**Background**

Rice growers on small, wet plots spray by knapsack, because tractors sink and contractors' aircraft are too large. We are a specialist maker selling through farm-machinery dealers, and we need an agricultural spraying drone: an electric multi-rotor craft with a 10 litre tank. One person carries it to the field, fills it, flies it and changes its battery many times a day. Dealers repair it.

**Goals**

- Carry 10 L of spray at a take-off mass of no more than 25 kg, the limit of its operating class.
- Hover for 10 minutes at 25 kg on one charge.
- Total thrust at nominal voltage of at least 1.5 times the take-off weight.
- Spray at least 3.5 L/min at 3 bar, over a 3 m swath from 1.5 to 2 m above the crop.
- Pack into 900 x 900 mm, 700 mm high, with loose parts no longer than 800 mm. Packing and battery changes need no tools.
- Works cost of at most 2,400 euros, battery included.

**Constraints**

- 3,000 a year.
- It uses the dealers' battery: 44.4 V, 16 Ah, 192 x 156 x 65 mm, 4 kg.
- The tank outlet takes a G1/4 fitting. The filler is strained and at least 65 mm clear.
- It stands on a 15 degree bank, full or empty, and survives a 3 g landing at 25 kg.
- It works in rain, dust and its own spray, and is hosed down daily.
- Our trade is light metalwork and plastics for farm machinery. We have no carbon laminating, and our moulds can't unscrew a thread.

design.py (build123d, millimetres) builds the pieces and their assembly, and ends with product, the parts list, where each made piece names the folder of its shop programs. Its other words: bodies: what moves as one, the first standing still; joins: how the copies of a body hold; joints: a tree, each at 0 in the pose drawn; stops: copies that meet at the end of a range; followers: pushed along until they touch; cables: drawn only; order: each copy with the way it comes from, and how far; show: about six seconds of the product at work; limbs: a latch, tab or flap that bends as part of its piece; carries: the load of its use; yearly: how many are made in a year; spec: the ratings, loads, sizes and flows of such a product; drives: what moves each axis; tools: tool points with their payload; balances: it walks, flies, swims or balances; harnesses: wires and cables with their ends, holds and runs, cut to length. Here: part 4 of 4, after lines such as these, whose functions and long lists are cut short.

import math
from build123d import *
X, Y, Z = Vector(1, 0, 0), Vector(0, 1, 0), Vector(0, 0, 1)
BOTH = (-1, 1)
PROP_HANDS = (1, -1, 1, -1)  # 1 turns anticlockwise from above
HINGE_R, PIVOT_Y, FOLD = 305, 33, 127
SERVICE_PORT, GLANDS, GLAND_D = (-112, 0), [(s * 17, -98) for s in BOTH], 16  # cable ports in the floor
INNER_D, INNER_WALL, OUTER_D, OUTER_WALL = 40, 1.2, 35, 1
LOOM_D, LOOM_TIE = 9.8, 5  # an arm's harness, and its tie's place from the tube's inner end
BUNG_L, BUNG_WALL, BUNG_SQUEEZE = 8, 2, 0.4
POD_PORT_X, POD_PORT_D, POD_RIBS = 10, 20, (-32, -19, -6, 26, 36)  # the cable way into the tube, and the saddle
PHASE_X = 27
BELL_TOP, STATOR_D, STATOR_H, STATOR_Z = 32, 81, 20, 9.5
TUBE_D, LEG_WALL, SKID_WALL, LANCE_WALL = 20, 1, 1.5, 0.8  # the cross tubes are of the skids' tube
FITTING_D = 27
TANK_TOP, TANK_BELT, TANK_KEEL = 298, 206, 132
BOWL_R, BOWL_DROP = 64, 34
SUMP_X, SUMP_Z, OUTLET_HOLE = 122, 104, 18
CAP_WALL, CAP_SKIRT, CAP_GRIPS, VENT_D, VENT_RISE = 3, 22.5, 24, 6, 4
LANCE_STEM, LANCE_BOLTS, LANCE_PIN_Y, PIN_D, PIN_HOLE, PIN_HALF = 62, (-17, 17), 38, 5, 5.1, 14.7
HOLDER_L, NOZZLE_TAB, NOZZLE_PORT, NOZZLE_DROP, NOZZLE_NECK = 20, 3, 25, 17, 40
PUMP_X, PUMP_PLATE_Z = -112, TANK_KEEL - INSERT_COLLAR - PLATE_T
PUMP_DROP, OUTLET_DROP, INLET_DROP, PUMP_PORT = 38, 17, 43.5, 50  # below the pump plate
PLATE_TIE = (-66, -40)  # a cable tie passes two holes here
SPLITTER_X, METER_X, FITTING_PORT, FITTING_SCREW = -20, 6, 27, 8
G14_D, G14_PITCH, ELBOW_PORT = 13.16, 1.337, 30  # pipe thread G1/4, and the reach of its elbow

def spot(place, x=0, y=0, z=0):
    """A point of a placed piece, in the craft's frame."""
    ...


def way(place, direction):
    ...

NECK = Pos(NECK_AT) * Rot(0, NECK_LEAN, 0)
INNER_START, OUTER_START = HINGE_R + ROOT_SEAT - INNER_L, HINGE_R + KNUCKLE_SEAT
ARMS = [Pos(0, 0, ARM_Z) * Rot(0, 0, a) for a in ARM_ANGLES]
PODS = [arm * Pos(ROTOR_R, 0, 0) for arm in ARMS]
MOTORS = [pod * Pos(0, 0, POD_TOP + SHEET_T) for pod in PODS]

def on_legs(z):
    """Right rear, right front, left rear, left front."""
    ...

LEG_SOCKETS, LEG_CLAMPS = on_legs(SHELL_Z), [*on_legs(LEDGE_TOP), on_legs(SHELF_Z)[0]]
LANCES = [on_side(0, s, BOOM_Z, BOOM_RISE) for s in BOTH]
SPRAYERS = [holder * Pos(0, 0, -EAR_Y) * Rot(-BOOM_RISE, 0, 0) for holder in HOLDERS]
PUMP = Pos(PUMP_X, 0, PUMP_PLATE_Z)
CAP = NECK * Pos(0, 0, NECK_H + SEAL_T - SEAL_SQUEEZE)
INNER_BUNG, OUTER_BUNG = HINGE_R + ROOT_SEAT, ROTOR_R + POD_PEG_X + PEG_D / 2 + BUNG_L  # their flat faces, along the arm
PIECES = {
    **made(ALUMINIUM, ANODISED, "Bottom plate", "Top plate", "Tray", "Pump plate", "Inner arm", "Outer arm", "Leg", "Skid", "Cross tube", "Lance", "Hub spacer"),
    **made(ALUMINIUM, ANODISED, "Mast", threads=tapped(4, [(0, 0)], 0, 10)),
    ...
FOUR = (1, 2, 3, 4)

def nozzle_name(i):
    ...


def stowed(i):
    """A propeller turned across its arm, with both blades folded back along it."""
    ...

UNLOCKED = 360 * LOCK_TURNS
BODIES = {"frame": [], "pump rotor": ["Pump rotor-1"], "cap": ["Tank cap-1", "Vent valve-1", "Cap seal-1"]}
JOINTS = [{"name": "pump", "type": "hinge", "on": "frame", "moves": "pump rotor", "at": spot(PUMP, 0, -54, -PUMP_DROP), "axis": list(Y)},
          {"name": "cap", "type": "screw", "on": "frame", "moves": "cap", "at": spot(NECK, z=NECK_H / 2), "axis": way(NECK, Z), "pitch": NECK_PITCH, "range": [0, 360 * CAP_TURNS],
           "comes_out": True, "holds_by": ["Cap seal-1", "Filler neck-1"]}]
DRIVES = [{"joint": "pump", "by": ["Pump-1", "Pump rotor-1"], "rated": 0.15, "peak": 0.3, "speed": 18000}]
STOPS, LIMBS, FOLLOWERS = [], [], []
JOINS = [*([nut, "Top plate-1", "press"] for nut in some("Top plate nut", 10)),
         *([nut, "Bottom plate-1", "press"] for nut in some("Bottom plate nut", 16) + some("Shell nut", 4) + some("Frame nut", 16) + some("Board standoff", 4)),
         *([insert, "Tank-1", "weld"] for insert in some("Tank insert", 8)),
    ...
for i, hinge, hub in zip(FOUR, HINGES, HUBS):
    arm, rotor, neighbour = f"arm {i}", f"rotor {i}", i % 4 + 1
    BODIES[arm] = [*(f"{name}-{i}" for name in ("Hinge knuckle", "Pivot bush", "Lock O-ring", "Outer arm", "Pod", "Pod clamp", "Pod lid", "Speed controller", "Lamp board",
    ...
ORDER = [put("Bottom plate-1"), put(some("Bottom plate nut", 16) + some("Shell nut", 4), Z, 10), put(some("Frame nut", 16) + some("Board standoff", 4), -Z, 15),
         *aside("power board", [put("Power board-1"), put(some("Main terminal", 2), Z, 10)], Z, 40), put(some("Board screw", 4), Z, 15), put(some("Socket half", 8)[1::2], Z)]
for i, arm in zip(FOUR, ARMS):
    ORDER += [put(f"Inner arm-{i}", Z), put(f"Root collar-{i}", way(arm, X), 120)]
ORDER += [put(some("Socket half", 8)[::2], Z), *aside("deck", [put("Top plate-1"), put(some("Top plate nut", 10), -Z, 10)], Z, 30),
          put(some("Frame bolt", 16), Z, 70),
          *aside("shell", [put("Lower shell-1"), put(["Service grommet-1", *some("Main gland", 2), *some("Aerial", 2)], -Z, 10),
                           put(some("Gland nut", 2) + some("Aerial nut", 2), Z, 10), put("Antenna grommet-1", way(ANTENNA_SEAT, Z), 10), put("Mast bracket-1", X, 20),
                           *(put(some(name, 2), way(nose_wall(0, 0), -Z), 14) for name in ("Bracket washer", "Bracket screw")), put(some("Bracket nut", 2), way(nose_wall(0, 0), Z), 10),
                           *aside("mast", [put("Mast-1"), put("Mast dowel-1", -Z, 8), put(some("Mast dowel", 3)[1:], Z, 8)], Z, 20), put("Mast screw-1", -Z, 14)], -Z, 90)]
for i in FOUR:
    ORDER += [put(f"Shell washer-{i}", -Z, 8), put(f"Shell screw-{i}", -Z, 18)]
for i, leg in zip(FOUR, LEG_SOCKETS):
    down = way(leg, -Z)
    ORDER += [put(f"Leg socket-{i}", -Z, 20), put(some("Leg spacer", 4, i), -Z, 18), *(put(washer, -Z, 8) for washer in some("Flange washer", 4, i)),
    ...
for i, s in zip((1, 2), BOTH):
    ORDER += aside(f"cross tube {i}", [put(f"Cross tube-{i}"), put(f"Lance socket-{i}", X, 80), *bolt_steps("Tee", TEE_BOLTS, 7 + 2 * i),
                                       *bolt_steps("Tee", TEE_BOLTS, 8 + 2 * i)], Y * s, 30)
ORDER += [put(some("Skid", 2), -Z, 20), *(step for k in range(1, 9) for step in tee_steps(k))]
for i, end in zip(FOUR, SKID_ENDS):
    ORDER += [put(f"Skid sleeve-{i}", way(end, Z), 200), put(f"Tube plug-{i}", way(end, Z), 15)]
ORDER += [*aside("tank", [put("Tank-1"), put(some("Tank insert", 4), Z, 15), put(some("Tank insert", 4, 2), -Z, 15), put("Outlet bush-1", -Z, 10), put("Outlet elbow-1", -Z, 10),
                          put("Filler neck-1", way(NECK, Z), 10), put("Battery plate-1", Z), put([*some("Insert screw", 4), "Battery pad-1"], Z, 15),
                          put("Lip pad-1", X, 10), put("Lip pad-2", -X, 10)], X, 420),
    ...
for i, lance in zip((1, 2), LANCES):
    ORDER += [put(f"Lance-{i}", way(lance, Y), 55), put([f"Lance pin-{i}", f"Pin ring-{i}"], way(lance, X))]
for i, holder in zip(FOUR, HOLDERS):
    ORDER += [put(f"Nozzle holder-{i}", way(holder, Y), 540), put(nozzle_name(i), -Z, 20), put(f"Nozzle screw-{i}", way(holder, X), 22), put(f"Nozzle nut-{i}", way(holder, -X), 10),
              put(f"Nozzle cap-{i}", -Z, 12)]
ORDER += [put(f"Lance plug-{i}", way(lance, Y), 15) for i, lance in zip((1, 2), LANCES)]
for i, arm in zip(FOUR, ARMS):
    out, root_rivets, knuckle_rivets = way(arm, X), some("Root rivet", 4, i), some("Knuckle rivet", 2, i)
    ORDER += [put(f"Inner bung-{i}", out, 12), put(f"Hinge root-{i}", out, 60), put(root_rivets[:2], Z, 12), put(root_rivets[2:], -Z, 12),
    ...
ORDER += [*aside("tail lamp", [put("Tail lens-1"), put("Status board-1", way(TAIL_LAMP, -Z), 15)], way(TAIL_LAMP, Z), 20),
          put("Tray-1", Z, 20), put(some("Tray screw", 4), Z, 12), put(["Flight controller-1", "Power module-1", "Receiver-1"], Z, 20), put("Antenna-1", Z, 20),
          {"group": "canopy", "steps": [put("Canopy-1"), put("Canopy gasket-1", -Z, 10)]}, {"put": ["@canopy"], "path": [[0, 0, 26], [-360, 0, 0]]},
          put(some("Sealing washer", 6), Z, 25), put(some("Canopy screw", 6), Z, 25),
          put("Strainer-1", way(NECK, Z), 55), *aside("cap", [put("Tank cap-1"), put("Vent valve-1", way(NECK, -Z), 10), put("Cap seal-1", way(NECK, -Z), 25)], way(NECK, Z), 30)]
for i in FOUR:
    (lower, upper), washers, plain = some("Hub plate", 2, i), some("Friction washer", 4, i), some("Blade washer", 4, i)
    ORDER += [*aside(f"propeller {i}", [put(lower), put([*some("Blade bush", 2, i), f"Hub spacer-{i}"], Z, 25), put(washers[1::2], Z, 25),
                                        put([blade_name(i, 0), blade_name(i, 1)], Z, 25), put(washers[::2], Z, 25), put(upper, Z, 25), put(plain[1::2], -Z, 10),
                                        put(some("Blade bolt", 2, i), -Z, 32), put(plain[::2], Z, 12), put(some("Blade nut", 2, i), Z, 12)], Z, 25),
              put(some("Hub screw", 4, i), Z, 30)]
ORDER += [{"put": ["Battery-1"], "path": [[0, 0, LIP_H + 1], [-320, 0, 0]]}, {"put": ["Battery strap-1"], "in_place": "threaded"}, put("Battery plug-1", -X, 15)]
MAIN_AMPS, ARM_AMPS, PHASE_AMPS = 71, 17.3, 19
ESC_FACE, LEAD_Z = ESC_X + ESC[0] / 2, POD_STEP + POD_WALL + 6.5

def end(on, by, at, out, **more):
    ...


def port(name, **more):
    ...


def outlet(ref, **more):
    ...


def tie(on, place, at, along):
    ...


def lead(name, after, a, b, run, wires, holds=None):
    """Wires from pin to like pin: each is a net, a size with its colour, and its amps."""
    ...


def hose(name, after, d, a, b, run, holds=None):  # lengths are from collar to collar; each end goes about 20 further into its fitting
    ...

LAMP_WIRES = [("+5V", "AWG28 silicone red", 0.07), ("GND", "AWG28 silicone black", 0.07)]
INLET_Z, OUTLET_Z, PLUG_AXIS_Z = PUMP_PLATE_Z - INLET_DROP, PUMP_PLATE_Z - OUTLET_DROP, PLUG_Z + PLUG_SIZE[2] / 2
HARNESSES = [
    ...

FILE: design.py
    {"name": "Spray", "after": "Insert screw-8",
     "ends": {"power": outlet("J7", fitted_in_place=True), "controller": port("spray", fitted_in_place=True),
              "pump": end("Pump-1", "lead", spot(PUMP, 31, -28, -PUMP_DROP), X, row=list(Y)),
              "meter": end("Flow meter-1", "lead", (METER_X, -17, INLET_Z + 8), -Y, row=list(Z))},
     "holds": {"body": {"at": [-104, 0, 498], "along": list(Z)}, "belly": {"at": [-58, -22, 108], "along": list(Z)},
               **{f"leg {k}": tie("Leg-1", on_legs(z)[0], (12.6, 0, 0), Z) for k, z in enumerate((402, 300, 180), 1)},
               "plate": tie("Pump plate-1", Pos(*PLATE_TIE, PUMP_PLATE_Z), (0, 0, -2.8), Y)},
     "runs": [["power", 43, [-88, 0, 508], "body"], ["controller", 105, [-60, 14, 542], [-92, 8, 520], "body"],
              {"via": ["body", 178, [*SERVICE_PORT, 482], [*SERVICE_PORT, 462], [-106, -70, 450], spot(on_legs(432)[0], 24), "leg 1",
                       116, spot(LEG_CLAMPS[4], 21, 0, 0), "leg 2", 130, spot(LEG_CLAMPS[0], 18, 0, 15), "leg 3", 220, [-84, -190, 146], [-72, -110, 124], "plate"], "cover": "braid"},
              ["plate", 28, "belly"], ["belly", 33, "pump"], ["belly", 85, [-34, -32, 94], [-6, -34, 92], "meter"]],
     "wires": [["GND", "power.1", "pump.1", "AWG20 silicone black", 1.4], ["VPUMP", "power.2", "pump.2", "AWG20 silicone red", 1.4],
               ["PUMP PWM", "controller.1", "pump.3", "AWG26 silicone white", 0.01], ["GND", "controller.2", "pump.4", "AWG26 silicone black", 0.01],
               ["+5V", "controller.3", "meter.1", "AWG26 silicone red", 0.02], ["FLOW", "controller.4", "meter.2", "AWG26 silicone yellow", 0.01],
               ["GND", "controller.5", "meter.3", "AWG26 silicone black", 0.02]]},
    hose("Tank hose", "@pump", 12, ("Outlet elbow-1", (SUMP_X - ELBOW_PORT, 0, INLET_Z), -X), ("Flow meter-1", (METER_X + FITTING_PORT, 0, INLET_Z), X), [59]),
    hose("Suction hose", "Flow meter-1", 12, ("Flow meter-1", (METER_X - FITTING_PORT, 0, INLET_Z), -X), ("Pump-1", (PUMP_X + PUMP_PORT, 0, INLET_Z), X), [41]),
    hose("Pressure hose", "Hose tee-1", 12, ("Pump-1", (PUMP_X + PUMP_PORT, 0, OUTLET_Z), X), ("Hose tee-1", (SPLITTER_X - FITTING_PORT, 0, OUTLET_Z), -X), [15]),
]


def nozzle_port(i, side):
    return nozzle_name(i), spot(SPRAYERS[i - 1], 0, side * NOZZLE_PORT, -NOZZLE_DROP), way(SPRAYERS[i - 1], Y * side)


for i, side, lance in zip((1, 2), BOTH, LANCES):
    root = tie(f"Lance socket-{i}", lance, (0, LANCE_STEM - 12, -FITTING_D / 2 - 4), Y)  # the hose stays here when it is pulled from its nozzle for transport
    ties = [tie(f"Lance-{i}", lance, (0, y, -TUBE_D / 2 - 4.1), Y) for y in (320, 430, 540)]
    HARNESSES += [hose(f"Branch hose {i}", "Nozzle cap-4", 8, ("Hose tee-1", (SPLITTER_X, side * FITTING_PORT, OUTLET_Z), Y * side), nozzle_port(i, -1), [260, "root", 106], {"root": root}),
                  hose(f"Lance hose {i}", "Nozzle cap-4", 8, nozzle_port(i, 1), nozzle_port(i + 2, -1), [121, "inner", 111, "middle", 111, "outer", 119],
                       dict(zip(("inner", "middle", "outer"), ties)))]

for i, arm, pod in zip(FOUR, ARMS, PODS):
    driver, out, row = f"Speed controller-{i}", way(pod, X), way(pod, Y)
    HARNESSES += [
        {"name": f"Arm {i}", "after": f"@pod {i}",
         "ends": {"driver": end(driver, "lead", spot(pod, ESC_FACE, 0, LEAD_Z), out, row=row,
                                pins={str(k): spot(pod, ESC_FACE, y, LEAD_Z) for k, y in enumerate((-3.6, 1.2, 4.4, 5.7), 1)}),
                  "power": outlet(f"J{i + 1}", fitted_in_place=True), "signal": port(f"M{i}", fitted_in_place=True)},
         "holds": {"pod": {"by": f"Outer bung-{i}", "at": spot(arm, OUTER_BUNG - BUNG_L / 2), "along": out},
                   "hinge": {"by": f"Inner bung-{i}", "at": spot(arm, INNER_BUNG - BUNG_L / 2), "along": out},
                   "root": tie(f"Inner arm-{i}", arm, (INNER_START + LOOM_TIE, 0, INNER_WALL + (LOOM_D - INNER_D) / 2), X)},
         "runs": [{"via": ["driver", 65, spot(pod, POD_PORT_X + 2, 0, 14), "pod", 465, "hinge", 195, "root"], "cover": "braid"},  # the slack for folding lies in the outer tube
                  ["root", 23, "power"], {"via": ["root", 85, spot(arm, 72, 0, 14), "signal"], "cover": "twisted"}],
         "wires": [["GND", "driver.1", "power.1", "AWG12 silicone black", ARM_AMPS], ["VBAT", "driver.2", "power.2", "AWG12 silicone red", ARM_AMPS],
                   [f"PWM{i}", "driver.3", "signal.1", "AWG26 silicone white", 0.01], ["GND", "driver.4", "signal.3", "AWG26 silicone black", 0.01]]},
        lead(f"Phases {i}", f"@lamp {i}", end(driver, "bullet", spot(pod, ESC_FACE, 0, LEAD_Z + 9), out, row=row, pitch=7, amps=40),
             end(f"Motor stator-{i}", "lead", spot(MOTORS[i - 1], PHASE_X, 0, STATOR_Z), -Z, row=row, pitch=4),
             [95, *(spot(pod, *at) for at in ((20, 12, 36), (28, 24, 34), (39, 20, 28), (33, 5, 27), (PHASE_X, 0, 38)))],
             [(f"{phase}{i}", f"AWG14 silicone {colour}", PHASE_AMPS) for phase, colour in zip("UVW", ("blue", "yellow", "orange"))]),
        lead(f"Arm lamp {i}", f"@pod {i}", end(driver, "lead", spot(pod, ESC_FACE, -11, LEAD_Z), out, row=row), {"board": f"Lamp board-{i}", "ref": "J1", "out": way(pod, -X)},
             [110, spot(pod, POD_PORT_X + 3, -6, 20), spot(pod, 22, -10, -6), spot(pod, 30, 8, -9)], LAMP_WIRES)]


SPIN = {f"rotor {i}": 2160 * hand for i, hand in zip(FOUR, PROP_HANDS)}
STOWED = {joint: value for i in FOUR for joint, value in stowed(i).items()}
LOCKS, FOLDS = ([f"{joint} {i}" for i in FOUR] for joint in ("lock", "fold"))

product = {
    "name": "Agricultural spraying drone, four rotors, 10 L",
    "yearly": 3000,
    "pieces": PIECES,
    "bodies": BODIES,
    "joins": JOINS,
    "joints": JOINTS,
    "stops": STOPS,
    "limbs": LIMBS,
    "followers": FOLLOWERS,
    "drives": DRIVES,
    "tools": [{"on": "Tank-1", "at": [20, 0, TANK_KEEL], "payload_kg": 10}],
    "carries": [{"on": ["Tank-1"], "newtons": 100}],
    "balances": True,
    "order": ORDER,
    "harnesses": HARNESSES,
    "cables": [{"d": 3, "finish": "black rubber",  # the cap's tether, without its swivel eye and its loop round the neck
                "through": [["cap", spot(CAP, 9, 0, CAP_WALL + 6), way(CAP, X)], ["frame", spot(NECK, BOWL_R + 6, 0, 14), way(NECK, -Z)],
                            ["frame", spot(NECK, BOWL_R - 3, 0, -10), way(NECK, -X)]]}],
    "show": [{"light": True, "seconds": 0.3},
             {"move": {**SPIN, "pump": 2160}, "seconds": 3.5, "steady": True},
             {"move": {**{joint: value + SPIN.get(joint, 0) for joint, value in STOWED.items()}, **dict.fromkeys(LOCKS, UNLOCKED)}, "seconds": 1},
             {"move": dict.fromkeys(FOLDS, FOLD), "seconds": 1.2},
             {"move": dict.fromkeys(FOLDS, 0), "seconds": 1},
             {"move": {**dict.fromkeys([*STOWED, *LOCKS], 0), **SPIN}, "seconds": 1}],
    "spec": {"grams": 15200,
             "volts": 44.4, "watts": 3150, "run_hours": 0.17,
             "mates": [["Outlet bush-1", "G1/4"]],
             # stretches of one path from sump to tips, which the hoses and the pump join
             "flows": [{"of": "water", "bar": 0, "in": [SUMP_X, 0, SUMP_Z + 8], "out": [SUMP_X - ELBOW_PORT + 2, 0, INLET_Z], "bore": 6},
                       {"of": "water", "bar": 0, "in": [METER_X + FITTING_PORT - 2, 0, INLET_Z], "out": [METER_X - FITTING_PORT + 2, 0, INLET_Z], "bore": 6},
                       *({"of": "water", "bar": 3, "in": [SPLITTER_X - FITTING_PORT + 2, 0, OUTLET_Z], "out": [SPLITTER_X, s * (FITTING_PORT - 2), OUTLET_Z], "bore": 4} for s in BOTH),
                       {"of": "water", "bar": 3, "in": spot(SPRAYERS[2], 0, 2 - NOZZLE_PORT, -NOZZLE_DROP), "out": spot(SPRAYERS[2], z=-NOZZLE_NECK - 18), "bore": 1}],
             "loads": [{"on": f"Pod-{i}", "newtons": 150, "way": [0, 0, 1]} for i in FOUR]},
}
